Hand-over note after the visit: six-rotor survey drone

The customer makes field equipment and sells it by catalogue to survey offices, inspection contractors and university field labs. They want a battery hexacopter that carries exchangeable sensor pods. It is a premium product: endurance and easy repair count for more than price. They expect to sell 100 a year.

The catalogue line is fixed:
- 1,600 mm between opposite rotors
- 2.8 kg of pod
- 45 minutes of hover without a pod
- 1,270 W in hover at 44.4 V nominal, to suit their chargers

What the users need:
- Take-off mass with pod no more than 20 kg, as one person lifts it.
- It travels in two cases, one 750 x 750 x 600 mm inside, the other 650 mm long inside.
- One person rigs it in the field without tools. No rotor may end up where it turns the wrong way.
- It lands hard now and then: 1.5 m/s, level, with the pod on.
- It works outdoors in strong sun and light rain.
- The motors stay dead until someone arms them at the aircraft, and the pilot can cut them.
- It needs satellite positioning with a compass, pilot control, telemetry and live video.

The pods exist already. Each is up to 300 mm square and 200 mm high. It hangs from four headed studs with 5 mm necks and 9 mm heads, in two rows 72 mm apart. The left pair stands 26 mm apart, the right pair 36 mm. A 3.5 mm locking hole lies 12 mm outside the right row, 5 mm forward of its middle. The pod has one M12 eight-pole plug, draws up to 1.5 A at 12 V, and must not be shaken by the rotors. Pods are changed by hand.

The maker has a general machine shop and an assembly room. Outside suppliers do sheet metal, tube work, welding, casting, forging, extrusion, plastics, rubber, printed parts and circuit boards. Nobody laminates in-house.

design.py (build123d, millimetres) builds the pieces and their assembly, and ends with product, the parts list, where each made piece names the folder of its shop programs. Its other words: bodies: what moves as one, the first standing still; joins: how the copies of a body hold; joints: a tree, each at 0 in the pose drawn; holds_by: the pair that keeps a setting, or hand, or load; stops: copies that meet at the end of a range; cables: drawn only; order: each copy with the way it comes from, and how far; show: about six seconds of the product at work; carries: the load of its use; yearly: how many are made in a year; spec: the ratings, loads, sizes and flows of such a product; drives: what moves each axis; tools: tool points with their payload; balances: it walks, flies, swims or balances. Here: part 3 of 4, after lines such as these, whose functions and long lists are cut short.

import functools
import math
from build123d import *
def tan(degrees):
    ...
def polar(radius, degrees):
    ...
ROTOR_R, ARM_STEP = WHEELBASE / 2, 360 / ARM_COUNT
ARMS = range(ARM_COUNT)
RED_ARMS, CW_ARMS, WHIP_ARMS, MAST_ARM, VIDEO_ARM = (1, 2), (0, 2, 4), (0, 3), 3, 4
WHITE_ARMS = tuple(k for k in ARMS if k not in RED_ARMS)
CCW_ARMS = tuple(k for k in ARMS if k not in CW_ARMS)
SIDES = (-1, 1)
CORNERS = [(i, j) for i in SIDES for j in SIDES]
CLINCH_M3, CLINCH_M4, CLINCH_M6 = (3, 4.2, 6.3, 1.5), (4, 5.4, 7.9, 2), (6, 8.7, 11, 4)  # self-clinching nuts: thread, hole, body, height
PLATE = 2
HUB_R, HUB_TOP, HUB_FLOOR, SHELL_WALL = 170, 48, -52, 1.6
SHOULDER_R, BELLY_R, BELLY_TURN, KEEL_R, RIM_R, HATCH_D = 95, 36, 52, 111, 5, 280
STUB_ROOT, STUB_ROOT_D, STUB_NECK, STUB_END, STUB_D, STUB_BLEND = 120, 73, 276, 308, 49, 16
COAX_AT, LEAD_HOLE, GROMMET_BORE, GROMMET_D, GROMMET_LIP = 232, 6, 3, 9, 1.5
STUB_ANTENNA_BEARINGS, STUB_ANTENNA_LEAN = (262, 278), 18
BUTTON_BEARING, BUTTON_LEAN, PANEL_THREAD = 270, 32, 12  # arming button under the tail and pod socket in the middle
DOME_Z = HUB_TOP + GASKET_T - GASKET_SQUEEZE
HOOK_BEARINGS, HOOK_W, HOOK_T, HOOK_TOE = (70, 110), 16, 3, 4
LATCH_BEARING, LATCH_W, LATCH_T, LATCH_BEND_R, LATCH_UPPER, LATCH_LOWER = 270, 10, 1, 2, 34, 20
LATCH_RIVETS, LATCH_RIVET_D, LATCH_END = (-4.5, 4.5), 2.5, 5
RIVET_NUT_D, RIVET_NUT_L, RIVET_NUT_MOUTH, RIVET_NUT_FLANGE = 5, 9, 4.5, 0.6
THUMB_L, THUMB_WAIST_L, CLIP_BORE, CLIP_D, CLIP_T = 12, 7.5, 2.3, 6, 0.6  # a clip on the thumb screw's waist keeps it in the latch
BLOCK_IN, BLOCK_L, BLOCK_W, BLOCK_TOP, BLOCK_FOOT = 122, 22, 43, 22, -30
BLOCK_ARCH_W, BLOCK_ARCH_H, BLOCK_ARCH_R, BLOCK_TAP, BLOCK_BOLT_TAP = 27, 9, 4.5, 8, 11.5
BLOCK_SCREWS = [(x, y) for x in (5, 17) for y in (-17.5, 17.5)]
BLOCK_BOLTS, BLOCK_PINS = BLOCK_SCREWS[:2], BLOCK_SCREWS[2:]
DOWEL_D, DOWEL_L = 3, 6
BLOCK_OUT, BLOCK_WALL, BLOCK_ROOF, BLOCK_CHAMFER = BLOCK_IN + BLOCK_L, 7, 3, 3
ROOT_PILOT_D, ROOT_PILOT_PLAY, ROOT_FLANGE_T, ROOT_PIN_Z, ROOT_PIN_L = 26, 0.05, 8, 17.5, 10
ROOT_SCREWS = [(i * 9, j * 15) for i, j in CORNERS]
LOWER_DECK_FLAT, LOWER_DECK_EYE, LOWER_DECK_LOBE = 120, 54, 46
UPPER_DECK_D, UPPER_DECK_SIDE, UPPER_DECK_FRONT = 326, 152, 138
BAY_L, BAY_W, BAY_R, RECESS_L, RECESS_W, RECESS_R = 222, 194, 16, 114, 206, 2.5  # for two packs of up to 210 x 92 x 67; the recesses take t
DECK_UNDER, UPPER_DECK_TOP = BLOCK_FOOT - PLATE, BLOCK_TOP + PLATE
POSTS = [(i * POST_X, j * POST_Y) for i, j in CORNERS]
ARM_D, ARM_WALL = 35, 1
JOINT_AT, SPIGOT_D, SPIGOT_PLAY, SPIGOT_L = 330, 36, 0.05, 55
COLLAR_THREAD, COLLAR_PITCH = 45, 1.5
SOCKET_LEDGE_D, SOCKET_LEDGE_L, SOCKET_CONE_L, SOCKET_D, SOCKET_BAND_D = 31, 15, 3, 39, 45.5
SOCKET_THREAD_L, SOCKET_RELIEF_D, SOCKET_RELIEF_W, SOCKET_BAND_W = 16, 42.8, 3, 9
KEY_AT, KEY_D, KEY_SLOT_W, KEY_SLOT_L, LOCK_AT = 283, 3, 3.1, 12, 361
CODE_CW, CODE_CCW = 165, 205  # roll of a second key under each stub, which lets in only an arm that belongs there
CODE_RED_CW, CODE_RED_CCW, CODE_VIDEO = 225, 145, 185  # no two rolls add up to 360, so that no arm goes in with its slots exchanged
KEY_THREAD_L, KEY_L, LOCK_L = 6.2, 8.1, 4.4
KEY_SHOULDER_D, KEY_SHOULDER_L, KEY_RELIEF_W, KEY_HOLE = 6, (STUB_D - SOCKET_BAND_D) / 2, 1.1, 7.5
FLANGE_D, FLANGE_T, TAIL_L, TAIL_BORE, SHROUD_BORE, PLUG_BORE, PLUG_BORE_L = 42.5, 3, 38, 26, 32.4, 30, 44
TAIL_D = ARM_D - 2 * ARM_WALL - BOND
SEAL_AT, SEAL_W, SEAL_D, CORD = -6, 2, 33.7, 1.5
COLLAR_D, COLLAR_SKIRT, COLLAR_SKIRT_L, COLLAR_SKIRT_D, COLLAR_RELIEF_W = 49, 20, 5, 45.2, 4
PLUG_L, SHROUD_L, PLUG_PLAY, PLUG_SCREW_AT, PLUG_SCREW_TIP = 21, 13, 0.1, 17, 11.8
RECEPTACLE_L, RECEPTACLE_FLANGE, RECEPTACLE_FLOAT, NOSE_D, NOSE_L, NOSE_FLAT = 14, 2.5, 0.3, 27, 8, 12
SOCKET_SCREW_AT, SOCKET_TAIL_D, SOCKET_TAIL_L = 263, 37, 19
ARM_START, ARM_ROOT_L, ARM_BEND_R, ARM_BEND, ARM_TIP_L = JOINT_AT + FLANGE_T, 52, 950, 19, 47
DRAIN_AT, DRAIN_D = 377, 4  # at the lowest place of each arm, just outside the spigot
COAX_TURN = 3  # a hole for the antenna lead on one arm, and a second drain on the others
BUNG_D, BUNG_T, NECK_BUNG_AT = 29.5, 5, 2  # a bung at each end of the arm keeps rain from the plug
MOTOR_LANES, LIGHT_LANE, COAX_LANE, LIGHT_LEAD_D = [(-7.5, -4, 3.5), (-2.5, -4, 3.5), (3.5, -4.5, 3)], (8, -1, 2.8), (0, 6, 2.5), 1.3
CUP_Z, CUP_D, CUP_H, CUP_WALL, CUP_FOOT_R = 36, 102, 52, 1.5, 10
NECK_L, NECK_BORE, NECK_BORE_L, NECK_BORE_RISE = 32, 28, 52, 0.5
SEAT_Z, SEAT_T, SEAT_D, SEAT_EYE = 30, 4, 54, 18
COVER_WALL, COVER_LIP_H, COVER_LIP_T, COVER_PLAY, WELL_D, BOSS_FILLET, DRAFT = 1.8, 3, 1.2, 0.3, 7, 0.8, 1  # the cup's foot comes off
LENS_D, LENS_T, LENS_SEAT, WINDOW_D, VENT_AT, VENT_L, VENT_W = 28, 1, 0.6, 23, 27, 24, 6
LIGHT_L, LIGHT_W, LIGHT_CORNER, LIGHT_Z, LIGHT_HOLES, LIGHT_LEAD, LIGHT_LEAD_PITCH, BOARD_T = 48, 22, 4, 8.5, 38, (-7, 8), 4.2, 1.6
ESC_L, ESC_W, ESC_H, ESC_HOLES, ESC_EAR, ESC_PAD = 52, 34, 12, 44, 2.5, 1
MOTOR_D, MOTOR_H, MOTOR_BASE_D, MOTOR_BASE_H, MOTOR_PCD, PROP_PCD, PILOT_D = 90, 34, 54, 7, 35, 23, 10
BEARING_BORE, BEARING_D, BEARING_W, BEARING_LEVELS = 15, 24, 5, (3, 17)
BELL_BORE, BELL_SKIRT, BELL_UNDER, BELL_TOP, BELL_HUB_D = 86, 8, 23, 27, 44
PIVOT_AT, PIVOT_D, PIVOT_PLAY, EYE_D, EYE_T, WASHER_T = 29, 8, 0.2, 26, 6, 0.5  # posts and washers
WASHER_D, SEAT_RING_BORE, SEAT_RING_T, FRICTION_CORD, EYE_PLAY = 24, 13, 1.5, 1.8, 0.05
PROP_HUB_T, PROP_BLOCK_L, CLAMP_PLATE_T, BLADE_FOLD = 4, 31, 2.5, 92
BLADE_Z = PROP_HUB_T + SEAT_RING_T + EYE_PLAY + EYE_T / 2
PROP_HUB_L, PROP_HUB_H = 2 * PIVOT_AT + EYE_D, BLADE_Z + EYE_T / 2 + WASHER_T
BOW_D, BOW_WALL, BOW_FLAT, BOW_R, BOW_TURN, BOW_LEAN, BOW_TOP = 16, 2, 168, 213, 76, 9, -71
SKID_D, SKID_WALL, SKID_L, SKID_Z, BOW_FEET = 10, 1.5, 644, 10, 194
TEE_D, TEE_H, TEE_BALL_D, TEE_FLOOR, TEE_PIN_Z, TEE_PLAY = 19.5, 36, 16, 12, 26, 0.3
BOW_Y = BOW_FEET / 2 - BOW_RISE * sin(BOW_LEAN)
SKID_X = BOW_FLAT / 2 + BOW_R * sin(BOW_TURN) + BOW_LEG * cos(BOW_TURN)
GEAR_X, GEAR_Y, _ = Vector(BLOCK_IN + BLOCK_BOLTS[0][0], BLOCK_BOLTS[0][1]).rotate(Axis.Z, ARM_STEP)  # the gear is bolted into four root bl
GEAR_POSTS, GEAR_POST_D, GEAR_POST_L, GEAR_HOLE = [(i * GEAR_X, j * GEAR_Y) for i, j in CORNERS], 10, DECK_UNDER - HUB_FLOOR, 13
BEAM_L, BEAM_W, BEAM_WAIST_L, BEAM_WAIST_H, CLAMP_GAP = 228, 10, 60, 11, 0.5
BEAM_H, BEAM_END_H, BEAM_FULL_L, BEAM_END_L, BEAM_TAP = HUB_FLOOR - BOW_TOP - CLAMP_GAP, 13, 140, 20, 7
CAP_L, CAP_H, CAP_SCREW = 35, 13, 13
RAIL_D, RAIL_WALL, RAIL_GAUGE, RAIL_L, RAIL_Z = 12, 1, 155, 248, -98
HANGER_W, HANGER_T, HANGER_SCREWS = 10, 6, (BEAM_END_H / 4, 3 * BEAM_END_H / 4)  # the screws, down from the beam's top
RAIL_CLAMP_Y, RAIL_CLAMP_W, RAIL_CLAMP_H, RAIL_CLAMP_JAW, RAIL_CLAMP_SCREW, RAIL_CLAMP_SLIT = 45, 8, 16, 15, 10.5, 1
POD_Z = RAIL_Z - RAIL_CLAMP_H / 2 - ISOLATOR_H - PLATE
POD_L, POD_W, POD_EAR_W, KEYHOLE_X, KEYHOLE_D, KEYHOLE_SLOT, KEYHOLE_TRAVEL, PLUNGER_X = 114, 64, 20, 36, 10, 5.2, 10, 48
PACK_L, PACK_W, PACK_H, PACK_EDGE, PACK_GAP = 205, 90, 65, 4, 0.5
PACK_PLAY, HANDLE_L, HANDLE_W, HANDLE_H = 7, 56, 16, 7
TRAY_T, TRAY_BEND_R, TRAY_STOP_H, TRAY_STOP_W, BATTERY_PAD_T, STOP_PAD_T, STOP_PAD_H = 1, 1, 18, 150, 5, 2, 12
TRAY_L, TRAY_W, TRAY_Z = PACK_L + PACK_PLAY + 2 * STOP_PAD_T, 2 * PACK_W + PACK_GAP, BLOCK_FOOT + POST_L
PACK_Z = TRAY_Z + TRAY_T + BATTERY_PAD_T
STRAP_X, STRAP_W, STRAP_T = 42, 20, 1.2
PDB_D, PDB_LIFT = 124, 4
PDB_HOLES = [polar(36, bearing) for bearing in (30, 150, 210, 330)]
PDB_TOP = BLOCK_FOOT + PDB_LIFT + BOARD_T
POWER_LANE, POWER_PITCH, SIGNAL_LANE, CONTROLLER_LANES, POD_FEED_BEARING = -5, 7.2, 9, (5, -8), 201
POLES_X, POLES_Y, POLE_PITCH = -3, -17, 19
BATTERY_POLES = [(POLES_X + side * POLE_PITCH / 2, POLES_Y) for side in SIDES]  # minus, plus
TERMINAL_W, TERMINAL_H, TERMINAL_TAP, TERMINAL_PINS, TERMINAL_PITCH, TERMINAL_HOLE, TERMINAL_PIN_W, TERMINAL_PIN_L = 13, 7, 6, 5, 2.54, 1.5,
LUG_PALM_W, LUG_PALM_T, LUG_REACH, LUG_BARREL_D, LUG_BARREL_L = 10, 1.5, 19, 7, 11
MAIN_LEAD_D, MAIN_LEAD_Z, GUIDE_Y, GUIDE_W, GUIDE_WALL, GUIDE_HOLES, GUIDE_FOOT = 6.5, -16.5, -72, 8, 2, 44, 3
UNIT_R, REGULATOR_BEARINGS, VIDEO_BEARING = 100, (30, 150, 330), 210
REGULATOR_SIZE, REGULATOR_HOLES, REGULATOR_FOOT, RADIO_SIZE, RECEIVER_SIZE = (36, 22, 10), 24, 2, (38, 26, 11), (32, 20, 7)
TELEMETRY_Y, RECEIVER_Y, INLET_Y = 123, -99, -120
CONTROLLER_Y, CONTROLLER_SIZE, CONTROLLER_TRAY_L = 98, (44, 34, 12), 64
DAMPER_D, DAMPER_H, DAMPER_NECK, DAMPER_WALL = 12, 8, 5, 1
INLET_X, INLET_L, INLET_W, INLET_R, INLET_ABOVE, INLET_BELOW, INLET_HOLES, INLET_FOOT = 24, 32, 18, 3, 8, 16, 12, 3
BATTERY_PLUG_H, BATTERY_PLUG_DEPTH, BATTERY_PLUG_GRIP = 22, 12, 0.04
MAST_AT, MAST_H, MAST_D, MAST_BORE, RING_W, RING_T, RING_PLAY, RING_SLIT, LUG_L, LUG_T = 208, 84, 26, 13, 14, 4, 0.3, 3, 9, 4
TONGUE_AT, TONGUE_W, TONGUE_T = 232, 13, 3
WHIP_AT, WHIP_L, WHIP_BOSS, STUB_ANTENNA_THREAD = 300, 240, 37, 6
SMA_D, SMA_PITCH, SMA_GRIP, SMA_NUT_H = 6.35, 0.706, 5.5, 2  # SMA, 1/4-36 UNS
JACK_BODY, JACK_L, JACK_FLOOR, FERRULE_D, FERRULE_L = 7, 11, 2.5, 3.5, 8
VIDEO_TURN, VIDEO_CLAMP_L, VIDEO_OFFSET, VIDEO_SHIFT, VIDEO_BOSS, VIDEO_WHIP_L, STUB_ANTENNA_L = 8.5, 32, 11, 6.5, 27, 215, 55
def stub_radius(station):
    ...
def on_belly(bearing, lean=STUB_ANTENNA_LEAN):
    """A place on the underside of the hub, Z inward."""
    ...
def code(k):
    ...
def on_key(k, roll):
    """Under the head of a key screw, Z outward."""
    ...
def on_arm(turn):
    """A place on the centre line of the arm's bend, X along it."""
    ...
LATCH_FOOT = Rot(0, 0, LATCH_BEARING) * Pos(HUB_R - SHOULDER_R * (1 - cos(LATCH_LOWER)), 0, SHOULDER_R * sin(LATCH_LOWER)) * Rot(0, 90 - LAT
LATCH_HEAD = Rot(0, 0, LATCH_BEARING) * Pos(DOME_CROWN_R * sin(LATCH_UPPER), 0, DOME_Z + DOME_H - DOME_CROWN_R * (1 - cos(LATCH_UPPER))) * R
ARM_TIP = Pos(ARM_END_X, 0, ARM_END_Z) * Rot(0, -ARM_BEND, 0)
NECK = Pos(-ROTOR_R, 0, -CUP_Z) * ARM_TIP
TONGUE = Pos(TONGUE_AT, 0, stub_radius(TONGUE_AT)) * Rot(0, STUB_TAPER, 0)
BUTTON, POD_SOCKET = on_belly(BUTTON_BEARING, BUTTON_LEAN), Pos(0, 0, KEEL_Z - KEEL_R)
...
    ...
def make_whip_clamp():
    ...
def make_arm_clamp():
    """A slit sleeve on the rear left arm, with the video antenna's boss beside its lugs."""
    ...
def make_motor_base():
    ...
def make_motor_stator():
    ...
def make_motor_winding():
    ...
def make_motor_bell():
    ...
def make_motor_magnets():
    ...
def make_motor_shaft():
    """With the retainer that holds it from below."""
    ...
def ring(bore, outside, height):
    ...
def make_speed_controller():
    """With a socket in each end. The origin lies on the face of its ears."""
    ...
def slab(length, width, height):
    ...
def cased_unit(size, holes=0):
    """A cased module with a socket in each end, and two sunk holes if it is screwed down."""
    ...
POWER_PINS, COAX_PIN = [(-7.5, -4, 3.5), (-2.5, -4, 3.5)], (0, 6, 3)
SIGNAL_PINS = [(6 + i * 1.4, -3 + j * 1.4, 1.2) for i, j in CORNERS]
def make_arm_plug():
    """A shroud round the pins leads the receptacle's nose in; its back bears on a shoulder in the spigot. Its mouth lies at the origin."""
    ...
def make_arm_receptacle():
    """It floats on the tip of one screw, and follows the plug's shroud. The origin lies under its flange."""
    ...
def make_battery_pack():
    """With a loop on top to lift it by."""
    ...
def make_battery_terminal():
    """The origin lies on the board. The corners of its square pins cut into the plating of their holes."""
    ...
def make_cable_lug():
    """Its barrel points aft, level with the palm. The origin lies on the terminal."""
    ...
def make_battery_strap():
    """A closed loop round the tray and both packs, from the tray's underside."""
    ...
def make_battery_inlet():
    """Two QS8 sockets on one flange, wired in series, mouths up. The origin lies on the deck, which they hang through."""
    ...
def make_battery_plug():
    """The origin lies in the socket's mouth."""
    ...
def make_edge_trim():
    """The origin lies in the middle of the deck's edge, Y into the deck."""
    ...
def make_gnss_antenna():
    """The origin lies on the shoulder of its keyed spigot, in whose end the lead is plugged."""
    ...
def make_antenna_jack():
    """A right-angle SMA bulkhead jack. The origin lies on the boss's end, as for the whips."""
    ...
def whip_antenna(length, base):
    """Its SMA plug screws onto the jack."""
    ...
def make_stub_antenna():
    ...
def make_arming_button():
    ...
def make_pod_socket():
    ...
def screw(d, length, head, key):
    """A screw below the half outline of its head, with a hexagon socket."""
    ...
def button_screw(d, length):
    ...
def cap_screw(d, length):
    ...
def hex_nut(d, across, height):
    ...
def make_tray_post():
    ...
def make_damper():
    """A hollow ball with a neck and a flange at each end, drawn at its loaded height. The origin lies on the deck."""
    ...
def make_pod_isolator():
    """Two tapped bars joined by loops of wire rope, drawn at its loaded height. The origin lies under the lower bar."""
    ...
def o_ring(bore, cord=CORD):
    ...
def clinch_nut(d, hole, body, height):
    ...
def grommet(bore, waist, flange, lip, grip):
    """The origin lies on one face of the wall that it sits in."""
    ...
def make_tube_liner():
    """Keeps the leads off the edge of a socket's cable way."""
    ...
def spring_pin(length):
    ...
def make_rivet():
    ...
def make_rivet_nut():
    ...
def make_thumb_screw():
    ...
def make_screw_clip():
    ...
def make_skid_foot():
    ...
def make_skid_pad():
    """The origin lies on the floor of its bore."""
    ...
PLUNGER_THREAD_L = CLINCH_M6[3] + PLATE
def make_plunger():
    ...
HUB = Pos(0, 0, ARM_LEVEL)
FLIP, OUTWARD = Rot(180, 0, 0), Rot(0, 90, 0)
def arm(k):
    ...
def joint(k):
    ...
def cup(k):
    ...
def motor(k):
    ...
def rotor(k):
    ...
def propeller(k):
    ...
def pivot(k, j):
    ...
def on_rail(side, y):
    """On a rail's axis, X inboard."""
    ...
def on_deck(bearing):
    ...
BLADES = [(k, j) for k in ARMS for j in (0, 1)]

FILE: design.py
MAST = arm(MAST_ARM) * Pos(MAST_AT, 0, 0)
WHIPS = [arm(k) * Pos(WHIP_AT, 0, 0) for k in WHIP_ARMS]
VIDEO = arm(VIDEO_ARM) * on_arm(VIDEO_TURN)
VIDEO_WHIP = VIDEO * Pos(VIDEO_SHIFT, VIDEO_OFFSET, -VIDEO_BOSS)
WHIP_SEATS = [place * Pos(0, 0, -WHIP_BOSS) for place in WHIPS] + [VIDEO_WHIP]
PINCHES = [MAST * Pos(0, 0, pinch_lugs(stub_radius(MAST_AT), -1)[2])] + [place * Pos(0, 0, pinch_lugs(STUB_D / 2, 1)[2]) for place in WHIPS]
PINCHES.append(VIDEO * Pos(-VIDEO_SHIFT, 0, pinch_lugs(ARM_D / 2, -1)[2]))
PINCH_HEADS = [place * Rot(-90, 0, 0) * Pos(0, 0, LUG_T + RING_SLIT / 2) for place in PINCHES]
PINCH_NUTS = [place * Rot(90, 0, 0) * Pos(0, 0, LUG_T + RING_SLIT / 2) for place in PINCHES]
RAIL_CLAMPS, HANGERS = ([on_rail(i, j * y) for i, j in CORNERS] for y in (RAIL_CLAMP_Y, (BEAM_L + HANGER_T) / 2))
ACROSS_ARM = Plane.YZ.location
GROMMETS = [arm(k) * Pos(COAX_AT, 0, -stub_radius(COAX_AT)) for k in WHIP_ARMS] + [arm(VIDEO_ARM) * on_arm(COAX_TURN) * Pos(0, 0, -ARM_D / 2)]
KEYS = [HUB * on_key(k, 0) for k in ARMS] + [HUB * on_key(k, code(k)) for k in ARMS]
MAST_NUT, THUMB_SEAT = arm(MAST_ARM) * TONGUE, HUB * LATCH_FOOT * Pos(0, 0, RIVET_NUT_FLANGE)
TRIMS = [HUB * Rot(0, 0, 90 * n) * Pos(0, across / 2, BLOCK_TOP + PLATE / 2) for n, across in enumerate((RECESS_W, BAY_L) * 2)]
CONTROLLER_Z = BLOCK_FOOT + DAMPER_H + PLATE
INLET = HUB * Pos(0, INLET_Y, UPPER_DECK_TOP)

if __name__ == "__main__":
    arm_tube, motor_cup, blade_cw, blade_ccw = make_arm(), make_motor_cup(), make_blade_cw(), make_blade_ccw()
    root_block, hub_web, socket, spigot_cw, spigot_ccw, collar = make_root_block(), make_hub_web(), make_socket(), make_spigot_cw(), make_spigot_ccw(), make_collar()
    key_screw, lock_screw, cup_cover, light_board, light_lens = make_key_screw(), make_lock_screw(), make_cup_cover(), make_light_board(), make_light_lens()
    propeller_hub, clamp_plate, dome_hook, whip_clamp, seam_strip = make_propeller_hub(), make_clamp_plate(), make_dome_hook(), make_whip_clamp(), make_seam_strip()
    leg_bow, skid, skid_tee, gear_beam, bow_cap = make_leg_bow(), make_skid(), make_skid_tee(), make_gear_beam(), make_bow_cap()
    rail_hanger, payload_rail, rail_clamp, stop_pad, lead_bung = make_rail_hanger(), make_payload_rail(), make_rail_clamp(), make_stop_pad(), make_lead_bung()
    motor_base, motor_stator, motor_winding = make_motor_base(), make_motor_stator(), make_motor_winding()
    motor_bell, motor_magnets, motor_shaft = make_motor_bell(), make_motor_magnets(), make_motor_shaft()
    outer_ring, inner_ring = ring(18, BEARING_D, BEARING_W), ring(BEARING_BORE, 17.9, BEARING_W)
    speed_controller, thermal_pad = make_speed_controller(), slab(ESC_L - 6, ESC_W - 2, ESC_PAD)
    arm_plug, arm_receptacle, battery_pack, battery_strap, battery_plug = make_arm_plug(), make_arm_receptacle(), make_battery_pack(), make_battery_strap(), make_battery_plug()
    regulator, radio, long_whip, stub_antenna = cased_unit(REGULATOR_SIZE, REGULATOR_HOLES), cased_unit(RADIO_SIZE), whip_antenna(WHIP_L, 45), make_stub_antenna()
    m3x4, m3x5, m3x6, m3x8, m3x12, m3x16, m3x20, m3x25 = (button_screw(3, length) for length in (4, 5, 6, 8, 12, 16, 20, 25))
    m4x8, m4x10, m5x6 = button_screw(4, 8), button_screw(4, 10), button_screw(5, 6)
    cap_m4x16, cap_m4x20, cap_m4x45 = (cap_screw(4, length) for length in (16, 20, 45))
    motor_screw, set_screw, plug_screw = screw(4, 10, [(4.48, 0), (2, -2.48)], 2.5), screw(3, 3, [(1.5, 0)], 1.5), screw(3, 6, [(1.5, 0)], 1.5)
    light_screw = screw(2.2, 6.5, [(1.4, 1.8), (2.1, 1), (2.1, 0), (1.1, 0)], 0)
    lock_nut, antenna_nut, panel_nut, jack_nut = hex_nut(3, 5.5, 4), hex_nut(STUB_ANTENNA_THREAD, 10, 3), hex_nut(PANEL_THREAD, 18, 6), hex_nut(SMA_D, 8, SMA_NUT_H)
    tray_post, damper, rivet, skid_pad, dowel, tube_liner = make_tray_post(), make_damper(), make_rivet(), make_skid_pad(), spring_pin(DOWEL_L), make_tube_liner()
    root_pin, pod_isolator, battery_terminal, cable_lug = spring_pin(ROOT_PIN_L), make_pod_isolator(), make_battery_terminal(), make_cable_lug()
    lead_grommet = grommet(GROMMET_BORE, LEAD_HOLE, GROMMET_D, GROMMET_LIP, SHELL_WALL)
    spigot_seal, collar_seal = o_ring(SEAL_D - 0.2), o_ring(SOCKET_RELIEF_D - 0.3)
    deck_nut, post_nut, board_standoff = clinch_nut(*CLINCH_M3), clinch_nut(*CLINCH_M4), ring(3, CLINCH_M3[1], PLATE + PDB_LIFT)
    rivet_nut, antenna_jack, edge_trim, skid_foot = make_rivet_nut(), make_antenna_jack(), make_edge_trim(), make_skid_foot()
    thrust_washer, gear_post = ring(8.4, WASHER_D, WASHER_T), ring(4.3, GEAR_POST_D, GEAR_POST_L)
    seat_ring, friction_ring = ring(SEAT_RING_BORE, WASHER_D, SEAT_RING_T), o_ring(PIVOT_D, FRICTION_CORD)

    assembly = Compound(children=[
        HUB * make_upper_shell(),  # Upper shell-1
        HUB * make_lower_shell(),  # Lower shell-1
        *[arm(k) * seam_strip for k in ARMS],  # Seam strip
        HUB * Pos(0, 0, DOME_Z) * make_dome(),  # Dome-1
        HUB * Pos(0, 0, HUB_TOP) * make_dome_gasket(),  # Dome gasket-1
        *[HUB * Pos(0, 0, DOME_Z) * Rot(0, 0, bearing - math.degrees(HOOK_W / HATCH_D)) * dome_hook for bearing in HOOK_BEARINGS],  # Dome hook
        HUB * LATCH_HEAD * make_dome_latch(),  # Dome latch-1
        *[HUB * LATCH_HEAD * Pos(x, 0, LATCH_T) * rivet for x in LATCH_RIVETS],  # Latch rivet
        *[place * rivet_nut for place in (HUB * LATCH_FOOT, MAST_NUT)],  # Rivet nut
        THUMB_SEAT * Pos(0, 0, CLIP_T + LATCH_T) * make_thumb_screw(),  # Thumb screw-1
        THUMB_SEAT * Rot(0, 0, 90) * make_screw_clip(),  # Screw clip-1
        HUB * Pos(0, 0, DECK_UNDER) * make_lower_deck(),  # Lower deck-1
        HUB * Pos(0, 0, BLOCK_TOP) * make_upper_deck(),  # Upper deck-1
        *[HUB * Pos(x, y, DECK_UNDER) * FLIP * deck_nut for x, y in LOWER_DECK_NUTS],  # Lower deck nut
        *[HUB * Pos(x, y, DECK_UNDER) * FLIP * post_nut for x, y in POSTS],  # Post nut
        *[place * edge_trim for place in TRIMS],  # Edge trim
        *[arm(k) * Pos(BLOCK_IN, 0, 0) * root_block for k in ARMS],  # Root block

        *[HUB * Pos(x, y, DECK_UNDER) * dowel for x, y in block_holes(BLOCK_PINS)],  # Block pin
        *[HUB * Pos(x, y, DECK_UNDER) * FLIP * m4x8 for x, y in LOWER_DECK_SCREWS],  # Lower deck screw, thread lock
        *[HUB * Pos(x, y, UPPER_DECK_TOP) * m3x8 for x, y in block_holes(BLOCK_SCREWS)],  # Upper deck screw, thread lock
        *[arm(k) * hub_web for k in ARMS],  # Hub web
        *[arm(k) * Pos(BLOCK_OUT - ROOT_PIN_L / 2, 0, ROOT_PIN_Z) * OUTWARD * root_pin for k in ARMS],  # Dowel
        *[joint(k) * socket for k in ARMS],  # Socket
        *[joint(k) * Pos(SOCKET_END, y, z) * OUTWARD * FLIP * cap_m4x16 for k in ARMS for y, z in ROOT_SCREWS],  # Root screw, thread lock
        *[joint(k) * Pos(SOCKET_END, 0, 0) * OUTWARD * tube_liner for k in ARMS],  # Tube liner
        *[joint(k) * Pos(SOCKET_FLOOR, 0, 0) * arm_receptacle for k in ARMS],  # Arm receptacle
        *[arm(k) * Pos(SOCKET_SCREW_AT, 0, SOCKET_TAIL_D / 2) * m3x5 for k in ARMS],  # Socket screw, thread lock
        *[joint(k) * Pos(SOCKET_RELIEF + SOCKET_RELIEF_W / 2, 0, 0) * OUTWARD * collar_seal for k in ARMS],  # Collar O-ring
        *[place * key_screw for place in KEYS],  # Key screw
        joint(CW_ARMS[0]) * spigot_cw,  # Spigot CW-1
        *[joint(k) * spigot_ccw for k in CCW_ARMS[1:]],  # Spigot CCW
        joint(RED_ARMS[1]) * make_spigot_red_cw(),  # Spigot red CW-1
        joint(RED_ARMS[0]) * make_spigot_red_ccw(),  # Spigot red CCW-1
        joint(VIDEO_ARM) * make_spigot_video(),  # Spigot video-1
        *[joint(k) * Pos(SEAL_AT, 0, 0) * OUTWARD * spigot_seal for k in ARMS],  # Spigot O-ring
        *[joint(k) * Pos(-SPIGOT_L, 0, 0) * arm_plug for k in ARMS],  # Arm plug
        *[joint(k) * Pos(PLUG_SCREW_AT - SPIGOT_L, 0, PLUG_SCREW_TIP + 6) * plug_screw for k in ARMS],  # Plug set screw, thread lock
        *[joint(k) * Pos(FLANGE_T + TAIL_L - BUNG_T, 0, 0) * ACROSS_ARM * lead_bung for k in ARMS],  # Spigot bung
        *[joint(k) * collar for k in ARMS],  # Collar
        *[arm(k) * Pos(LOCK_AT, 0, ARM_D / 2) * lock_screw for k in ARMS],  # Lock screw
        *[arm(k) * arm_tube for k in WHITE_ARMS],  # White arm
        *[arm(k) * arm_tube for k in RED_ARMS],  # Red arm
        *[cup(k) * motor_cup for k in WHITE_ARMS],  # White motor cup
        *[cup(k) * motor_cup for k in RED_ARMS],  # Red motor cup
        *[cup(k) * NECK * Pos(NECK_BUNG_AT, 0, NECK_BORE_RISE) * ACROSS_ARM * lead_bung for k in ARMS],  # Cup bung
        *[cup(k) * TIP_SCREW * FLIP * Pos(0, 0, ARM_D / 2) * m3x4 for k in ARMS],  # Tip screw, thread lock
        *[cup(k) * cup_cover for k in WHITE_ARMS],  # White cup cover
        *[cup(k) * cup_cover for k in RED_ARMS],  # Red cup cover
        *[cup(k) * Pos(x, y, CUP_FOOT_R - COVER_WALL) * FLIP * m3x8 for k in ARMS for x, y in PILLARS],  # Cover screw, nylon patch
        *[cup(k) * Pos(0, 0, COVER_WALL - LENS_SEAT) * light_lens for k in ARMS],  # Light lens
        *[cup(k) * Pos(0, 0, LIGHT_Z + BOARD_T) * FLIP * light_board for k in ARMS],  # Light board
        *[cup(k) * Pos(0, side * LIGHT_HOLES / 2, LIGHT_Z + BOARD_T) * light_screw for k in ARMS for side in SIDES],  # Light screw
        *[cup(k) * Pos(x, y, SEAT_Z) * FLIP * motor_screw for k in ARMS for x, y in MOTOR_HOLES],  # Motor screw, thread lock
        *[cup(k) * Pos(0, 0, SEAT_Z - ESC_PAD) * thermal_pad for k in ARMS],  # Thermal pad
        *[cup(k) * Pos(0, 0, SEAT_Z) * speed_controller for k in ARMS],  # Speed controller
        *[cup(k) * Pos(x, y, SEAT_Z - ESC_EAR) * FLIP * m3x6 for k in ARMS for x, y in ESC_TAPS],  # Speed controller screw, thread lock
        *[motor(k) * motor_base for k in ARMS],  # Motor base
        *[motor(k) * motor_stator for k in ARMS],  # Motor stator
        *[motor(k) * motor_winding for k in ARMS],  # Motor winding
        *[motor(k) * Pos(0, 0, z) * outer_ring for k in ARMS for z in BEARING_LEVELS],  # Bearing outer ring
        *[rotor(k) * Pos(0, 0, z) * inner_ring for k in ARMS for z in BEARING_LEVELS],  # Bearing inner ring
        *[rotor(k) * motor_shaft for k in ARMS],  # Motor shaft
        *[rotor(k) * motor_bell for k in ARMS],  # Motor bell
        *[rotor(k) * motor_magnets for k in ARMS],  # Motor magnets
        *[propeller(k) * propeller_hub for k in ARMS],  # Propeller hub
        *[propeller(k) * Pos(0, 0, PROP_HUB_H) * clamp_plate for k in ARMS],  # Clamp plate
        *[propeller(k) * Pos(x, y, PROP_HUB_H + CLAMP_PLATE_T) * m3x25 for k in ARMS for x, y in PROP_HOLES],  # Propeller screw, thread lock
        *[pivot(k, j) * Pos(0, 0, PROP_HUB_T) * seat_ring for k, j in BLADES],  # Seat washer
        *[pivot(k, j) * Pos(0, 0, PROP_HUB_T + (SEAT_RING_T + EYE_PLAY) / 2) * friction_ring for k, j in BLADES],  # Friction O-ring
        *[pivot(k, j) * Pos(0, 0, PROP_HUB_H - WASHER_T) * thrust_washer for k, j in BLADES],  # Thrust washer
        *[pivot(k, j) * Pos(0, 0, PROP_HUB_H + CLAMP_PLATE_T) * m4x10 for k, j in BLADES],  # Pivot screw, thread lock
        *[pivot(k, j) * Pos(0, 0, BLADE_Z) * blade_cw for k, j in BLADES if k in CW_ARMS],  # Propeller blade CW
        *[pivot(k, j) * Pos(0, 0, BLADE_Z) * blade_ccw for k, j in BLADES if k in CCW_ARMS],  # Propeller blade CCW
        *[HUB * Pos(x, y, HUB_FLOOR) * gear_post for x, y in GEAR_POSTS],  # Gear post
        *[HUB * Pos(side * GEAR_X, 0, HUB_FLOOR) * gear_beam for side in SIDES],  # Gear beam
        *[bow(side) * leg_bow for side in SIDES],  # Leg bow
        *[HUB * Pos(i * GEAR_X, j * BOW_Y, BOW_TOP) * bow_cap for i, j in CORNERS],  # Bow cap
        *[HUB * Pos(x, y, HUB_FLOOR - BEAM_END_H) * FLIP * cap_m4x45 for x, y in GEAR_POSTS],  # Gear screw, thread lock
        *[HUB * Pos(i * GEAR_X, j * BOW_Y + side * CAP_SCREW, BOW_TOP - CLAMP_GAP - CAP_H) * FLIP * cap_m4x20 for i, j in CORNERS for side in SIDES],  # Cap screw, thread lock
        *[tee(i, j) * skid_tee for i, j in CORNERS],  # Skid tee
        *[tee(i, j) * TEE_PIN * Pos(0, 0, TEE_D / 2 - DOWEL_L) * dowel for i, j in CORNERS],  # Tee pin
        *[tee(i, j) * Rot(-90, 0, 0) * Pos(0, 0, SKID_D / 2 + 3) * set_screw for i, j in CORNERS],  # Skid set screw, thread lock
        *[Pos(side * SKID_X, -SKID_L / 2, SKID_Z) * Rot(0, 0, 90) * skid for side in SIDES],  # Skid
        *[Pos(i * SKID_X, j * (BOW_FEET + TEE_D) / 2, SKID_Z) * Rot(-90 * j, 0, 0) * skid_foot for i, j in CORNERS],  # Skid foot
        *[Pos(i * SKID_X, j * SKID_L / 2, SKID_Z) * Rot(-90 * j, 0, 0) * skid_pad for i, j in CORNERS],  # Skid pad
        *[place * rail_hanger for place in HANGERS],  # Rail hanger
        *[HUB * Pos(i * GEAR_X, j * (BEAM_L / 2 + HANGER_T), HUB_FLOOR - drop) * Rot(-90 * j, 0, 0) * m3x12 for j, i in CORNERS for drop in HANGER_SCREWS],  # Hanger screw, thread lock
        *[place * Pos(RAIL_CLAMP_SCREW, 0, -RAIL_CLAMP_H / 2) * FLIP * m3x16 for place in HANGERS],  # Hanger pinch screw, thread lock
        *[HUB * Pos(side * RAIL_GAUGE / 2, -RAIL_L / 2, RAIL_Z) * Rot(0, 0, 90) * payload_rail for side in SIDES],  # Payload rail
        *[place * rail_clamp for place in RAIL_CLAMPS],  # Rail clamp
        *[place * Pos(RAIL_CLAMP_SCREW, 0, RAIL_CLAMP_H / 2) * m3x20 for place in RAIL_CLAMPS],  # Rail clamp screw, thread lock
        *[HUB * Pos(x, y, POD_Z + PLATE) * pod_isolator for x, y in POD_SCREWS],  # Pod isolator
        HUB * Pos(0, 0, POD_Z) * make_pod_plate(),  # Pod plate-1
        *[HUB * Pos(x, y, POD_Z) * FLIP * m3x6 for x, y in POD_SCREWS],  # Pod plate screw, thread lock
        HUB * Pos(PLUNGER_X, 0, POD_Z + PLATE) * clinch_nut(*CLINCH_M6),  # Plunger nut-1
        HUB * Pos(PLUNGER_X, 0, POD_Z + PLUNGER_THREAD_L) * make_plunger(),  # Pod plunger-1
        *[HUB * Pos(x, y, BLOCK_FOOT) * tray_post for x, y in POSTS],  # Tray post
        HUB * Pos(0, 0, TRAY_Z) * make_battery_tray(),  # Battery tray-1
        *[HUB * Pos(x, y, TRAY_Z + TRAY_T) * m4x8 for x, y in POSTS],  # Tray screw, thread lock
        HUB * Pos(0, 0, TRAY_Z + TRAY_T) * make_battery_pad(),  # Battery pad-1
        *[HUB * Rot(0, 0, 90 - 90 * side) * Pos((PACK_L + PACK_PLAY) / 2, 0, TRAY_Z + TRAY_STOP_H - STOP_PAD_H / 2) * OUTWARD * stop_pad for side in SIDES],  # Stop pad
        *[HUB * Pos(0, side * (PACK_W + PACK_GAP) / 2, PACK_Z) * battery_pack for side in SIDES],  # Battery pack
        *[HUB * Pos(side * STRAP_X, 0, TRAY_Z) * battery_strap for side in SIDES],  # Battery strap
        INLET * make_battery_inlet(),  # Battery inlet-1
        *[HUB * Pos(x, y, UPPER_DECK_TOP + INLET_FOOT) * m3x12 for x, y in INLET_SCREWS],  # Inlet screw
        *[HUB * Pos(x, y, BLOCK_TOP) * FLIP * lock_nut for x, y in INLET_SCREWS],  # Inlet nut
        *[INLET * Pos(side * INLET_X, 0, INLET_ABOVE) * battery_plug for side in SIDES],  # Battery plug
        *[HUB * Pos(x, y, PDB_TOP) * battery_terminal for x, y in BATTERY_POLES],  # Battery terminal
        *[HUB * Pos(x, y, PDB_TOP + TERMINAL_H) * cable_lug for x, y in BATTERY_POLES],  # Cable lug
        *[HUB * Pos(x, y, PDB_TOP + TERMINAL_H + LUG_PALM_T) * m5x6 for x, y in BATTERY_POLES],  # Lug screw, thread lock
        HUB * Pos(POLES_X, POLES_Y, BLOCK_FOOT) * make_terminal_cover(),  # Terminal cover-1
        *[HUB * Pos(x, y, BLOCK_FOOT + GUIDE_FOOT) * m3x8 for x, y in GUIDE_FEET],  # Guide screw, thread lock
        *[HUB * Pos(x, y, DECK_UNDER) * board_standoff for x, y in PDB_HOLES],  # Board spacer
        HUB * Pos(0, 0, PDB_TOP - BOARD_T) * make_distribution_board(),  # Distribution board-1
        *[HUB * Pos(x, y, PDB_TOP) * m3x6 for x, y in PDB_HOLES],  # Board screw, thread lock
        *[on_deck(bearing) * regulator for bearing in REGULATOR_BEARINGS[:2]],  # Regulator 5 V
        on_deck(REGULATOR_BEARINGS[2]) * regulator,  # Regulator 12 V-1
        *[HUB * Pos(x, y, BLOCK_FOOT + REGULATOR_FOOT) * m3x6 for x, y in regulator_holes()],  # Regulator screw, thread lock
        *[HUB * Pos(x, y, BLOCK_FOOT) * damper for x, y in DAMPER_FEET],  # Controller damper
        HUB * Pos(0, CONTROLLER_Y, CONTROLLER_Z - PLATE) * make_controller_tray(),  # Controller tray-1
        HUB * Pos(0, CONTROLLER_Y, CONTROLLER_Z) * cased_unit(CONTROLLER_SIZE),  # Flight controller-1
        HUB * Pos(0, TELEMETRY_Y, UPPER_DECK_TOP) * radio,  # Telemetry radio-1
        on_deck(VIDEO_BEARING) * radio,  # Video radio-1
        HUB * Pos(0, RECEIVER_Y, BLOCK_FOOT) * cased_unit(RECEIVER_SIZE),  # Control receiver-1
        HUB * BUTTON * make_arming_button(),  # Arming button-1
        HUB * POD_SOCKET * make_pod_socket(),  # Pod socket-1
        *[HUB * place * Pos(0, 0, SHELL_WALL + lift) * panel_nut for place, lift in ((BUTTON, 0.48), (POD_SOCKET, 0))],  # Panel nut
        *[HUB * on_belly(bearing) * stub_antenna for bearing in STUB_ANTENNA_BEARINGS],  # Receiver antenna
        *[HUB * on_belly(bearing) * Pos(0, 0, SHELL_WALL + 0.12) * antenna_nut for bearing in STUB_ANTENNA_BEARINGS],  # Antenna nut
        MAST * make_antenna_mast(),  # Antenna mast-1
        MAST_NUT * Pos(0, 0, RIVET_NUT_FLANGE + TONGUE_T) * m3x12,  # Mast screw, nylon patch-1
        MAST * Pos(0, 0, MAST_H) * make_gnss_antenna(),  # GNSS antenna-1
        MAST * GNSS_SCREW * button_screw(3, 10),  # GNSS screw, nylon patch-1
        *[place * whip_clamp for place in WHIPS],  # Whip clamp
        *[place * antenna_jack for place in WHIP_SEATS],  # Antenna jack
        *[place * FLIP * jack_nut for place in WHIP_SEATS],  # Jack nut
        *[place * long_whip for place in WHIP_SEATS[:2]],  # Telemetry antenna
        VIDEO * make_arm_clamp(),  # Arm clamp-1
        VIDEO_WHIP * whip_antenna(VIDEO_WHIP_L, 40),  # Video antenna-1
        *[place * lead_grommet for place in GROMMETS],  # Lead grommet
        *[place * m3x16 for place in PINCH_HEADS],  # Pinch screw
        *[place * lock_nut for place in PINCH_NUTS],  # Pinch nut
    ])


# The product

def made(folder, material, finish):
    return {"folder": folder, "material": material, "finish": finish}


def bought(name, finish, material, grams, *threads):
    return {"bought": name, "finish": finish, "material": material, "grams": grams, **({"threads": list(threads)} if threads else {})}


def thread(male, d, pitch, start, end):
    return {"male": male, "d": d, "pitch": pitch, "from": list(start), "to": list(end)}


def threaded(piece, *threads):
    return {**piece, "threads": list(threads)}


def copies(name, count, index=0):
    """The index-th set of count copies."""
    return [f"{name}-{index * count + n + 1}" for n in range(count)]


def coloured(name, k):
    return f"Red {name}-{RED_ARMS.index(k) + 1}" if k in RED_ARMS else f"White {name}-{WHITE_ARMS.index(k) + 1}"


def hand(k):
    return "CW" if k in CW_ARMS else "CCW"


def spigot(k):
    return {CODE_CW: "Spigot CW-1", CODE_CCW: f"Spigot CCW-{k // 2}", CODE_RED_CW: "Spigot red CW-1", CODE_RED_CCW: "Spigot red CCW-1", CODE_VIDEO: "Spigot video-1"}[code(k)]


def blade(k, j):
    return f"Propeller blade {hand(k)}-{k // 2 * 2 + j + 1}"


def at(place, x=0, y=0, z=0):
    return [round(v, 3) for v in (place * Pos(x, y, z)).position]


def way(place, x=0, y=0, z=0):
    return [round(v, 5) for v in ((place * Pos(x, y, z)).position - place.position).normalized()]


def lead(d, colour, place, corners):
    """A cable through these corners, each rounded as widely as its neighbours allow."""
    points = [Vector(at(place, *corner)) for corner in corners]
    runs = [b - a for a, b in zip(points, points[1:])]
    turns = [0, *(tan(a.get_angle(b) / 2) for a, b in zip(runs, runs[1:])), 0]
    room = [run.length / max(turns[n] + turns[n + 1], 1e-6) for n, run in enumerate(runs)]
    through = [(points[0], runs[0])]
    for n in range(1, len(runs)):
        back = turns[n] * min(room[n - 1], room[n])
        through += [(points[n] - runs[n - 1].normalized() * back, runs[n - 1]), (points[n] + runs[n].normalized() * back, runs[n])]
    through.append((points[-1], runs[-1]))
    through = [spot for n, spot in enumerate(through) if n == len(through) - 1 or (spot[0] - through[n + 1][0]).length > 0.5]
    return {"d": d, "finish": f"{colour} rubber", "through": [["frame", [round(v, 2) for v in p], [round(v, 4) for v in run.normalized()]] for p, run in through]}


def along_arm(lane, drop, start=0, end=ARM_BEND):
    """Corners of a cable that lies in the arm's bend."""
    return [tuple((on_arm(start + (end - start) * n / 8) * Pos(0, lane, drop)).position) for n in (1, 3, 5, 7)]


def in_cup(*corners):
    return [(ROTOR_R + x, y, CUP_Z + z) for x, y, z in corners]


def through_arm(pin, lane):
    """Corners of a lead from its pin in the arm's plug, straight through both bungs, into the cup."""
    (pin_y, pin_z, _), (y, z, _) = pin, lane
    neck = [tuple((ARM_TIP * Pos(NECK_BUNG_AT + x, y, z + NECK_BORE_RISE)).position) for x in (-15, BUNG_T + 1, BUNG_T + 6)]
    return [(JOINT_AT - SPIGOT_L + PLUG_L, pin_y, pin_z), (JOINT_AT, y, z), (ARM_START + TAIL_L - 2 * BUNG_T, y, z), (DRAIN_AT, y, z), *along_arm(y, z), *neck]


def arm_cables(k):
    rim, receptacle = PDB_D / 2, JOINT_AT + SOCKET_FLOOR - RECEPTACLE_L
    cables = []
    for lane, (colour, across, lift, entry, pin, port) in zip(MOTOR_LANES, (("black", POWER_LANE - POWER_PITCH / 2, 4.2, -3.7, POWER_PINS[0], -7), ("red", POWER_LANE + POWER_PITCH / 2, 4.2, 0, POWER_PINS[1], -2.5),
                                                                            ("grey", SIGNAL_LANE, 2.2, 3.7, SIGNAL_PINS[0], 2.5))):
        cables.append(lead(lane[2], colour, arm(k), [(rim - 3, across, PDB_TOP + lift), (103, across, PDB_TOP + lift), (BLOCK_IN + 3, entry, -5), (160, entry, -5), (210, *pin[:2]), (receptacle, *pin[:2])]))
        cables.append(lead(lane[2], colour, arm(k), through_arm(pin, lane) + in_cup((-ESC_L / 2 - 6, port, SEAT_Z - 6), (-ESC_L / 2, port, SEAT_Z - 6))))
    for side, colour, pin in zip(SIDES, ("black", "red"), SIGNAL_PINS[1::2]):
        lane, pad = (LIGHT_LANE[0] + side * LIGHT_LANE[2] / 4, LIGHT_LANE[1], LIGHT_LEAD_D), (LIGHT_LEAD[0], LIGHT_LEAD[1] + side * LIGHT_LEAD_PITCH / 2)
        cables.append(lead(lane[2], colour, arm(k), through_arm(pin, lane) + in_cup((-34, lane[0], 13.5), (-17, pad[1], 13.5), (*pad, LIGHT_Z + BOARD_T))))
    low, high, turn = SEAT_Z - 10, SEAT_Z + SEAT_T + 4, ESC_L / 2 + 11
    for colour, y in (("yellow", -5), ("blue", 0), ("orange", 5)):
        cables.append(lead(2.5, colour, arm(k), in_cup((ESC_L / 2, y, low), (turn, y, low), (turn, y, high), (math.sqrt((MOTOR_BASE_D / 2) ** 2 - y * y), y, high))))
    return cables

def hub_cables():
    rim, plug_z, unit_z, belly = PDB_D / 2 - 1, PDB_TOP + 2.6, BLOCK_FOOT + 5, DECK_UNDER - 6
    front, side_x, port_z = CONTROLLER_Y + CONTROLLER_SIZE[1] / 2, CONTROLLER_SIZE[0] / 2, CONTROLLER_Z + 6
    top, receiver_z, socket_z = UPPER_DECK_TOP + 3, BLOCK_FOOT + RECEIVER_SIZE[2] / 2, POD_SOCKET.position.Z + 10.5
    plug_top, loop, outlet = UPPER_DECK_TOP + INLET_ABOVE + BATTERY_PLUG_H, PACK_L / 2 + 3 * MAIN_LEAD_D, UPPER_DECK_TOP + 6
    arch, gap = plug_top + 3 * MAIN_LEAD_D, UPPER_DECK_FRONT + 6
    cables = []
    for colour, pole in (("red", 1), ("black", -1)):
        for side in SIDES:
            x, y = side * (INLET_X + 6 * pole), -side * PACK_W / 2 - 4 * pole
            cables.append(lead(MAIN_LEAD_D, colour, HUB, [(side * PACK_L / 2, y, outlet), (side * loop, y, outlet), (side * loop, y, outlet + 6 * MAIN_LEAD_D),
                                                          (x, y, arch), (x, INLET_Y, arch), (x, INLET_Y, plug_top)]))
        x, lane = pole * (INLET_X - 6), POLES_X + pole * POLE_PITCH / 2
        cables.append(lead(MAIN_LEAD_D, colour, HUB, [(x, INLET_Y, UPPER_DECK_TOP - INLET_BELOW), (x, INLET_Y, MAIN_LEAD_Z), (lane, GUIDE_Y - 14, MAIN_LEAD_Z),
                                                      (lane, GUIDE_Y - GUIDE_W / 2, MAIN_LEAD_Z), (lane, POLES_Y - LUG_REACH, MAIN_LEAD_Z)]))
    for bearing, size in [(b, REGULATOR_SIZE) for b in REGULATOR_BEARINGS] + [(VIDEO_BEARING, RADIO_SIZE)]:
        cables.append(lead(2.5, "red", HUB * Rot(0, 0, bearing), [(rim - 4, 0, plug_z), (66, 0, plug_z), (76, 0, unit_z), (UNIT_R - size[0] / 2, 0, unit_z)]))
    for x in CONTROLLER_LANES:
        cables.append(lead(2.5, "grey", HUB, [(x, rim - 2, plug_z), (x, 64, plug_z), (x, 75, port_z), (x, CONTROLLER_Y - CONTROLLER_SIZE[1] / 2, port_z)]))
    for side in SIDES:
        inlet = [Vector(UNIT_R, REGULATOR_SIZE[1] / 2 + gap).rotate(Axis.Z, REGULATOR_BEARINGS[0]) for gap in (30, 18, 7, 0)]
        cables.append(lead(2, "red", HUB, [(side * side_x, CONTROLLER_Y, port_z), (side * 38, CONTROLLER_Y, port_z), (side * 54, 83, -14),
                                           (side * (inlet[1].X - 2), inlet[1].Y, -15), (side * inlet[2].X, inlet[2].Y, unit_z + 1), (side * inlet[3].X, inlet[3].Y, unit_z + 1)]))
    under_front = lambda x: [(x, front, port_z), (x, front + 10, port_z), (x, front + 10, belly + 1), (x, 100, belly + 1)]
    button = lambda z: tuple((BUTTON * Pos(0, 0, z)).position)
    cables += [
        *[lead(1.2, colour, HUB, [*under_front(-14 + x), (-22 + x, 70, belly), (-29 + x, 0, belly), (-29 + x, RECEIVER_Y - 3, belly), (-29 + x, RECEIVER_Y - 3, receiver_z - x),
                                  (-RECEIVER_SIZE[0] / 2, RECEIVER_Y - 3, receiver_z - x)])
          for colour, x in (("black", -1.3), ("red", 0), ("white", 1.3))],
        lead(1.5, "yellow", HUB, [*under_front(-18), (-26, 70, belly), (-33, 0, belly), (-33, RECEIVER_Y - 3, belly), (-33, RECEIVER_Y - 3, -21), (-30, -128, -21), (-8, -134, -16), button(20), button(13)]),
        lead(2, "grey", HUB, [*under_front(0), (0, 80, socket_z), (0, PANEL_THREAD / 2, socket_z)]),
        lead(2.5, "red", HUB, [(-PANEL_THREAD / 2, 0, socket_z), (-40, 0, socket_z), (*polar(71, 205), socket_z), (*polar(71, 205), plug_z), (*polar(rim - 1, POD_FEED_BEARING), plug_z)]),
        lead(2, "yellow", HUB * Rot(0, 0, VIDEO_BEARING), [(PANEL_THREAD / 2, 0, socket_z), (40, 6, socket_z), (69, 6, socket_z), (69, 6, unit_z), (UNIT_R - RADIO_SIZE[0] / 2, 6, unit_z)]),
        lead(2, "blue", HUB, [(7, front, port_z), (7, gap, port_z), (7, gap, top + 3), (7, TELEMETRY_Y + RADIO_SIZE[1] / 2, top + 3)]),
        lead(3, "black", HUB, [(-MAST_AT, 0, MAST_H - 10), (-MAST_AT, 0, 20.5), (-186, 0, 20.5), (-162, 0, top), (-146, 4, top + 1), (-139, 60, top + 1), (-95, 115, top + 1),
                               (-52, gap, top + 1), (-7, gap, top + 1), (-7, gap, port_z), (-7, front, port_z)]),
    ]
    for side, bearing in zip(SIDES, STUB_ANTENNA_BEARINGS):
        stud = lambda z: tuple((on_belly(bearing) * Pos(0, 0, z)).position)
        cables.append(lead(1.2, "grey", HUB, [(side * 4, RECEIVER_Y - RECEIVER_SIZE[1] / 2, receiver_z), (side * 4, -LOWER_DECK_FLAT - 6, receiver_z), (side * 4, -LOWER_DECK_FLAT - 4, stud(6)[2] + 1),
                                              (stud(6)[0] - side * 2.5, *stud(6)[1:])]))
    ferrule_x, ferrule_z = -JACK_BODY / 2 - FERRULE_L, JACK_FLOOR + JACK_BODY / 2
    for side in SIDES:
        down = -stub_radius(COAX_AT)
        run = [(RADIO_SIZE[0] / 2, TELEMETRY_Y, top + 2), (84, TELEMETRY_Y + 6, top + 2), (140, 64, top + 5), (151, 26, top + 5), (155, 8, top - 1), (170, 12, 21), (184, 22, 8), (197, 21, -9), (210, 9, -20.5), (221, 0, -21),
               (COAX_AT, 0, -21), (COAX_AT, 0, down - 5.5), (WHIP_AT - 34, 0, ferrule_z - WHIP_BOSS), (WHIP_AT + ferrule_x, 0, ferrule_z - WHIP_BOSS)]
        cables.append(lead(2, "black", HUB, [(side * x, y, z) for x, y, z in run]))
    y, z, _ = COAX_PIN
    hole = lambda z: tuple((on_arm(COAX_TURN) * Pos(0, 0, z)).position)
    foot = lambda x: tuple((on_arm(VIDEO_TURN) * Pos(VIDEO_SHIFT + ferrule_x + x, VIDEO_OFFSET, ferrule_z - VIDEO_BOSS)).position)
    turned = lambda x, y, z: tuple(Vector(x, y, z).rotate(Axis.Z, VIDEO_BEARING - VIDEO_ARM * ARM_STEP))
    cables += [
        lead(2, "black", arm(VIDEO_ARM), [turned(UNIT_R - 6, RADIO_SIZE[1] / 2, unit_z + 2), turned(UNIT_R - 6, 22, unit_z + 2), (98, -16, -16), (112, -10, -14), (124, -2, 2), (160, y, z), (JOINT_AT + SOCKET_FLOOR - RECEPTACLE_L, y, z)]),
        lead(2, "black", arm(VIDEO_ARM), [*through_arm(COAX_PIN, COAX_LANE)[:4], (400, y, z), hole(z), hole(-ARM_D / 2), hole(-26), foot(-24), foot(0)]),
    ]
    return cables


def put(names, source=None, travel=30):
    step = {"put": [names] if isinstance(names, str) else list(names)}
    return {**step, "from": list(source), "travel": travel} if source else step


def group(name, *steps):
    return {"group": name, "steps": list(steps)}


UP, DOWN = (0, 0, 1), (0, 0, -1)
MOTOR_FIXED, MOTOR_TURNING = ("Motor base", "Motor stator", "Motor winding"), ("Motor shaft", "Motor bell", "Motor magnets")


def block_steps(k):
    n = k + 1
    return [group(f"block {n}", put(f"Root block-{n}"), put(copies("Block pin", 2, k), DOWN, 12), put(f"Dowel-{n}", way(arm(k), x=1), 12)), put(f"@block {n}", UP, 40)]


def socket_steps(k):
    n, out, back = k + 1, way(arm(k), x=1), way(arm(k), x=-1)
    return [
        group(f"socket {n}", put(f"Socket-{n}"), put(f"Arm receptacle-{n}", out, 85), put(f"Socket screw, thread lock-{n}", UP, 15), put(f"Collar O-ring-{n}", out)),
        put(f"@socket {n}", out), put(copies("Root screw, thread lock", 4, k), back, 50), put(f"Tube liner-{n}", back)]


def jack_steps(n):
    """The jack goes in through the ring's bore."""
    seat = WHIP_SEATS[n]
    return [{"put": [f"Antenna jack-{n + 1}"], "path": [[round(26 * v, 3) for v in way(seat, z=1)], [round(40 * v, 3) for v in way(seat, x=-1)]]}, put(f"Jack nut-{n + 1}", way(seat, z=-1), 12)]


def arm_steps(k):
    n, out, back = k + 1, way(arm(k), x=1), way(arm(k), x=-1)
    along_bend = {"at": at(arm(k), ARM_START + ARM_ROOT_L, 0, ARM_BEND_R), "axis": way(arm(k), y=-1), "angle": ARM_BEND - VIDEO_TURN}
    video_steps = [group("arm clamp", put("Arm clamp-1"), *jack_steps(2)), {**put("@arm clamp", way(cup(k) * NECK, x=1), 70), "turn": along_bend},
                   *pinch_steps(3), put("Lead grommet-3", way(GROMMETS[2], z=-1), 10)]
    motor_parts = [f"{name}-{n}" for name in MOTOR_FIXED + MOTOR_TURNING] + copies("Bearing outer ring", 2, k) + copies("Bearing inner ring", 2, k)
    return [
        group(f"cup {n}", put(coloured("motor cup", k)), put(f"Cup bung-{n}", way(cup(k) * NECK, x=-1), 45)),
        group(f"cover {n}", put(coloured("cup cover", k)), put(f"Light lens-{n}", UP), put(f"Light board-{n}", UP), put(copies("Light screw", 2, k), UP)),
        group(f"arm {n}", put(spigot(k)), put(f"Spigot O-ring-{n}", back, 60), put(f"Arm plug-{n}", back), put(f"Plug set screw, thread lock-{n}", UP, 12), put(f"Spigot bung-{n}", out, 12), put(f"Collar-{n}", out, 70),
              put(coloured("arm", k), out, 45), put(f"Lock screw-{n}", UP, 12), *(video_steps if k == VIDEO_ARM else []),
              put(f"@cup {n}", way(cup(k) * NECK, x=1), 40), put(f"Tip screw, thread lock-{n}", way(cup(k) * NECK, z=-1), 10),
              put(motor_parts, UP), put(copies("Motor screw, thread lock", 4, k), DOWN, 35), put(f"Thermal pad-{n}", DOWN), put(f"Speed controller-{n}", DOWN),
              put(copies("Speed controller screw, thread lock", 2, k), DOWN), put(f"@cover {n}", DOWN, 15), put(copies("Cover screw, nylon patch", 2, k), DOWN, 20)),
        put(f"@arm {n}", out, 75)]


def propeller_steps(k):
    n = k + 1
    return [
        group(f"propeller {n}", put(f"Propeller hub-{n}"), put(copies("Friction O-ring", 2, k), UP, 12), put(copies("Seat washer", 2, k), UP, 12), put([blade(k, 0), blade(k, 1)], UP),
              put(copies("Thrust washer", 2, k), UP, 12), put(f"Clamp plate-{n}", UP, 12), put(copies("Pivot screw, thread lock", 2, k), UP, 15)),
        put(f"@propeller {n}", UP), put(copies("Propeller screw, thread lock", 4, k), UP)]


def pinch_steps(n):
    return [put(f"Pinch nut-{n + 1}", way(PINCH_NUTS[n], z=1), 10), put(f"Pinch screw-{n + 1}", way(PINCH_HEADS[n], z=1), 22)]


ALUMINIUM, HARD_ALUMINIUM, BLACK, SILVER = "aluminium 6061-T6", "aluminium 7075-T6", "black anodised", "aluminium"
MOTOR = "brushless outrunner motor 8108, 100 KV, 12S, 1100 W, 36 slots, 42 poles, two 6802 ball bearings, sensorless"
BLADE = "carbon folding propeller blade 29 x 10, {}, eye 26 x 6 with bore 8.2, from a matched and balanced pair"
BLOCK_THREADS = [thread(False, 3, 0.5, (x, y, BLOCK_TOP), (x, y, BLOCK_TOP - BLOCK_TAP)) for x, y in BLOCK_SCREWS]
BLOCK_THREADS += [thread(False, 4, 0.7, (x, y, BLOCK_FOOT), (x, y, BLOCK_FOOT + BLOCK_BOLT_TAP)) for x, y in BLOCK_BOLTS]
KEY_THREADS = [thread(False, 4, 0.7, *(at(Rot(roll, 0, 0), KEY_X, 0, d / 2) for d in (SOCKET_BAND_D, SPIGOT_D))) for roll in KEY_ROLLS]
ROOT_THREADS = [thread(False, 4, 0.7, (SOCKET_SEAT, y, z), (SOCKET_SEAT + ROOT_FLANGE_T, y, z)) for y, z in ROOT_SCREWS]
LOCK_THREAD = thread(False, 3, 0.5, (LOCK_AT - JOINT_AT, 0, TAIL_D / 2), (LOCK_AT - JOINT_AT, 0, TAIL_BORE / 2))
SMA_PLUG = thread(False, SMA_D, SMA_PITCH, (0, 0, JACK_FLOOR - JACK_L + SMA_GRIP), (0, 0, JACK_FLOOR - JACK_L))
PANEL_STUD = thread(True, PANEL_THREAD, 1, (0, 0, 0), (0, 0, 10))

PIECES = {
    "Upper shell": made("upper_shell", "ASA", "#26272e plastic"),
    "Lower shell": made("lower_shell", "ASA", "#26272e plastic"),
    "Seam strip": made("seam_strip", "ASA", "#26272e plastic"),
    "Dome": made("dome", "ASA", "white plastic"),
    "Dome gasket": made("dome_gasket", "foam", "black foam"),
    "Dome hook": made("dome_hook", "PA12", "white plastic"),
    "Dome latch": made("dome_latch", "stainless steel 304", "stainless steel"),
    "Lower deck": made("lower_deck", ALUMINIUM, BLACK),
    "Upper deck": made("upper_deck", HARD_ALUMINIUM, BLACK),
    "Root block": threaded(made("root_block", ALUMINIUM, SILVER), *BLOCK_THREADS),
    "Hub web": made("hub_web", "aluminium 5052-H32", SILVER),
    "Socket": threaded(made("socket", HARD_ALUMINIUM, BLACK), thread(True, COLLAR_THREAD, COLLAR_PITCH, (0, 0, 0), (-SOCKET_THREAD_L, 0, 0)), *KEY_THREADS, *ROOT_THREADS),
    "Key screw": threaded(made("key_screw", "brass C360", "brass"), thread(True, 4, 0.7, (0, 0, -KEY_SHOULDER_L - KEY_RELIEF_W), (0, 0, -KEY_THREAD_L))),
    "Spigot CW": threaded(made("spigot_cw", ALUMINIUM, SILVER), LOCK_THREAD),
    "Spigot CCW": threaded(made("spigot_ccw", ALUMINIUM, SILVER), LOCK_THREAD),
    "Spigot red CW": threaded(made("spigot_red_cw", ALUMINIUM, SILVER), LOCK_THREAD),
    "Spigot red CCW": threaded(made("spigot_red_ccw", ALUMINIUM, SILVER), LOCK_THREAD),
    "Spigot video": threaded(made("spigot_video", ALUMINIUM, SILVER), LOCK_THREAD),
    "Collar": threaded(made("collar", ALUMINIUM, BLACK), thread(False, COLLAR_THREAD, COLLAR_PITCH, (COLLAR_SKIRT_L - COLLAR_SKIRT, 0, 0), (FLANGE_T - COLLAR_RELIEF_W, 0, 0))),
    "Lock screw": threaded(made("lock_screw", "brass C360", "brass"), thread(True, 3, 0.5, (0, 0, 0), (0, 0, -LOCK_L))),
    "White arm": made("arm", ALUMINIUM, "white paint"),
    "Red arm": made("arm", ALUMINIUM, "#e8263c paint"),
    "Spigot bung": made("lead_bung", "foam", "black foam"),
    "Cup bung": made("lead_bung", "foam", "black foam"),
    "White motor cup": made("motor_cup", "aluminium A356", "white paint"),
    "Red motor cup": made("motor_cup", "aluminium A356", "#e8263c paint"),
    "White cup cover": made("cup_cover", "ASA", "white plastic"),
    "Red cup cover": made("cup_cover", "ASA", "#e8263c plastic"),
    "Light lens": made("light_lens", "acrylic", "clear"),
    "Light board": made("light_board", "FR4", "white"),
    "Propeller hub": made("propeller_hub", ALUMINIUM, BLACK),
    "Clamp plate": made("clamp_plate", HARD_ALUMINIUM, BLACK),
    "Gear beam": made("gear_beam", HARD_ALUMINIUM, BLACK),
    "Leg bow": made("leg_bow", HARD_ALUMINIUM, "black paint"),
    "Bow cap": made("bow_cap", ALUMINIUM, BLACK),
    "Skid tee": made("skid_tee", ALUMINIUM, SILVER),
    "Skid": made("skid", HARD_ALUMINIUM, "#45484e anodised"),
    "Rail hanger": made("rail_hanger", ALUMINIUM, BLACK),
    "Payload rail": made("payload_rail", ALUMINIUM, BLACK),
    "Rail clamp": made("rail_clamp", ALUMINIUM, BLACK),
    "Pod plate": made("pod_plate", ALUMINIUM, BLACK),
    "Battery tray": made("battery_tray", "aluminium 5052-H32", SILVER),
    "Battery pad": made("battery_pad", "foam", "black foam"),
    "Stop pad": made("stop_pad", "foam", "black foam"),
    "Controller tray": made("controller_tray", "stainless steel 304", "stainless steel"),
    "Terminal cover": made("terminal_cover", "PA12", "black plastic"),
    "Distribution board": made("distribution_board", "FR4", "blue"),
    "Antenna mast": made("antenna_mast", "PA12", "#d4d6dc plastic"),
    "Whip clamp": made("whip_clamp", "PA12", "#a8aab8 plastic"),
    "Arm clamp": made("arm_clamp", "PA12", "white plastic"),
    "Motor base": bought(MOTOR, BLACK, "aluminium", 42, *(thread(False, 4, 0.7, (x, y, 0), (x, y, MOTOR_BASE_H)) for x, y in MOTOR_HOLES)),
    "Motor stator": bought(MOTOR, "#3c4a40 paint", "steel", 72),
    "Motor winding": bought(MOTOR, "copper", "copper", 52),
    "Bearing outer ring": bought(MOTOR, "steel", "steel", 4.5),
    "Bearing inner ring": bought(MOTOR, "steel", "steel", 2.5),
    "Motor shaft": bought(MOTOR, "steel", "steel", 14),
    "Motor bell": bought(MOTOR, BLACK, "aluminium", 46, *(thread(False, 3, 0.5, (x, y, MOTOR_H), (x, y, BELL_UNDER)) for x, y in PROP_HOLES)),
    "Motor magnets": bought(MOTOR, "nickel", "steel", 24),
    "Propeller blade CW": bought(BLADE.format("clockwise"), "#62626e plastic", "carbon fibre", 48),
    "Propeller blade CCW": bought(BLADE.format("anticlockwise"), "#62626e plastic", "carbon fibre", 48),
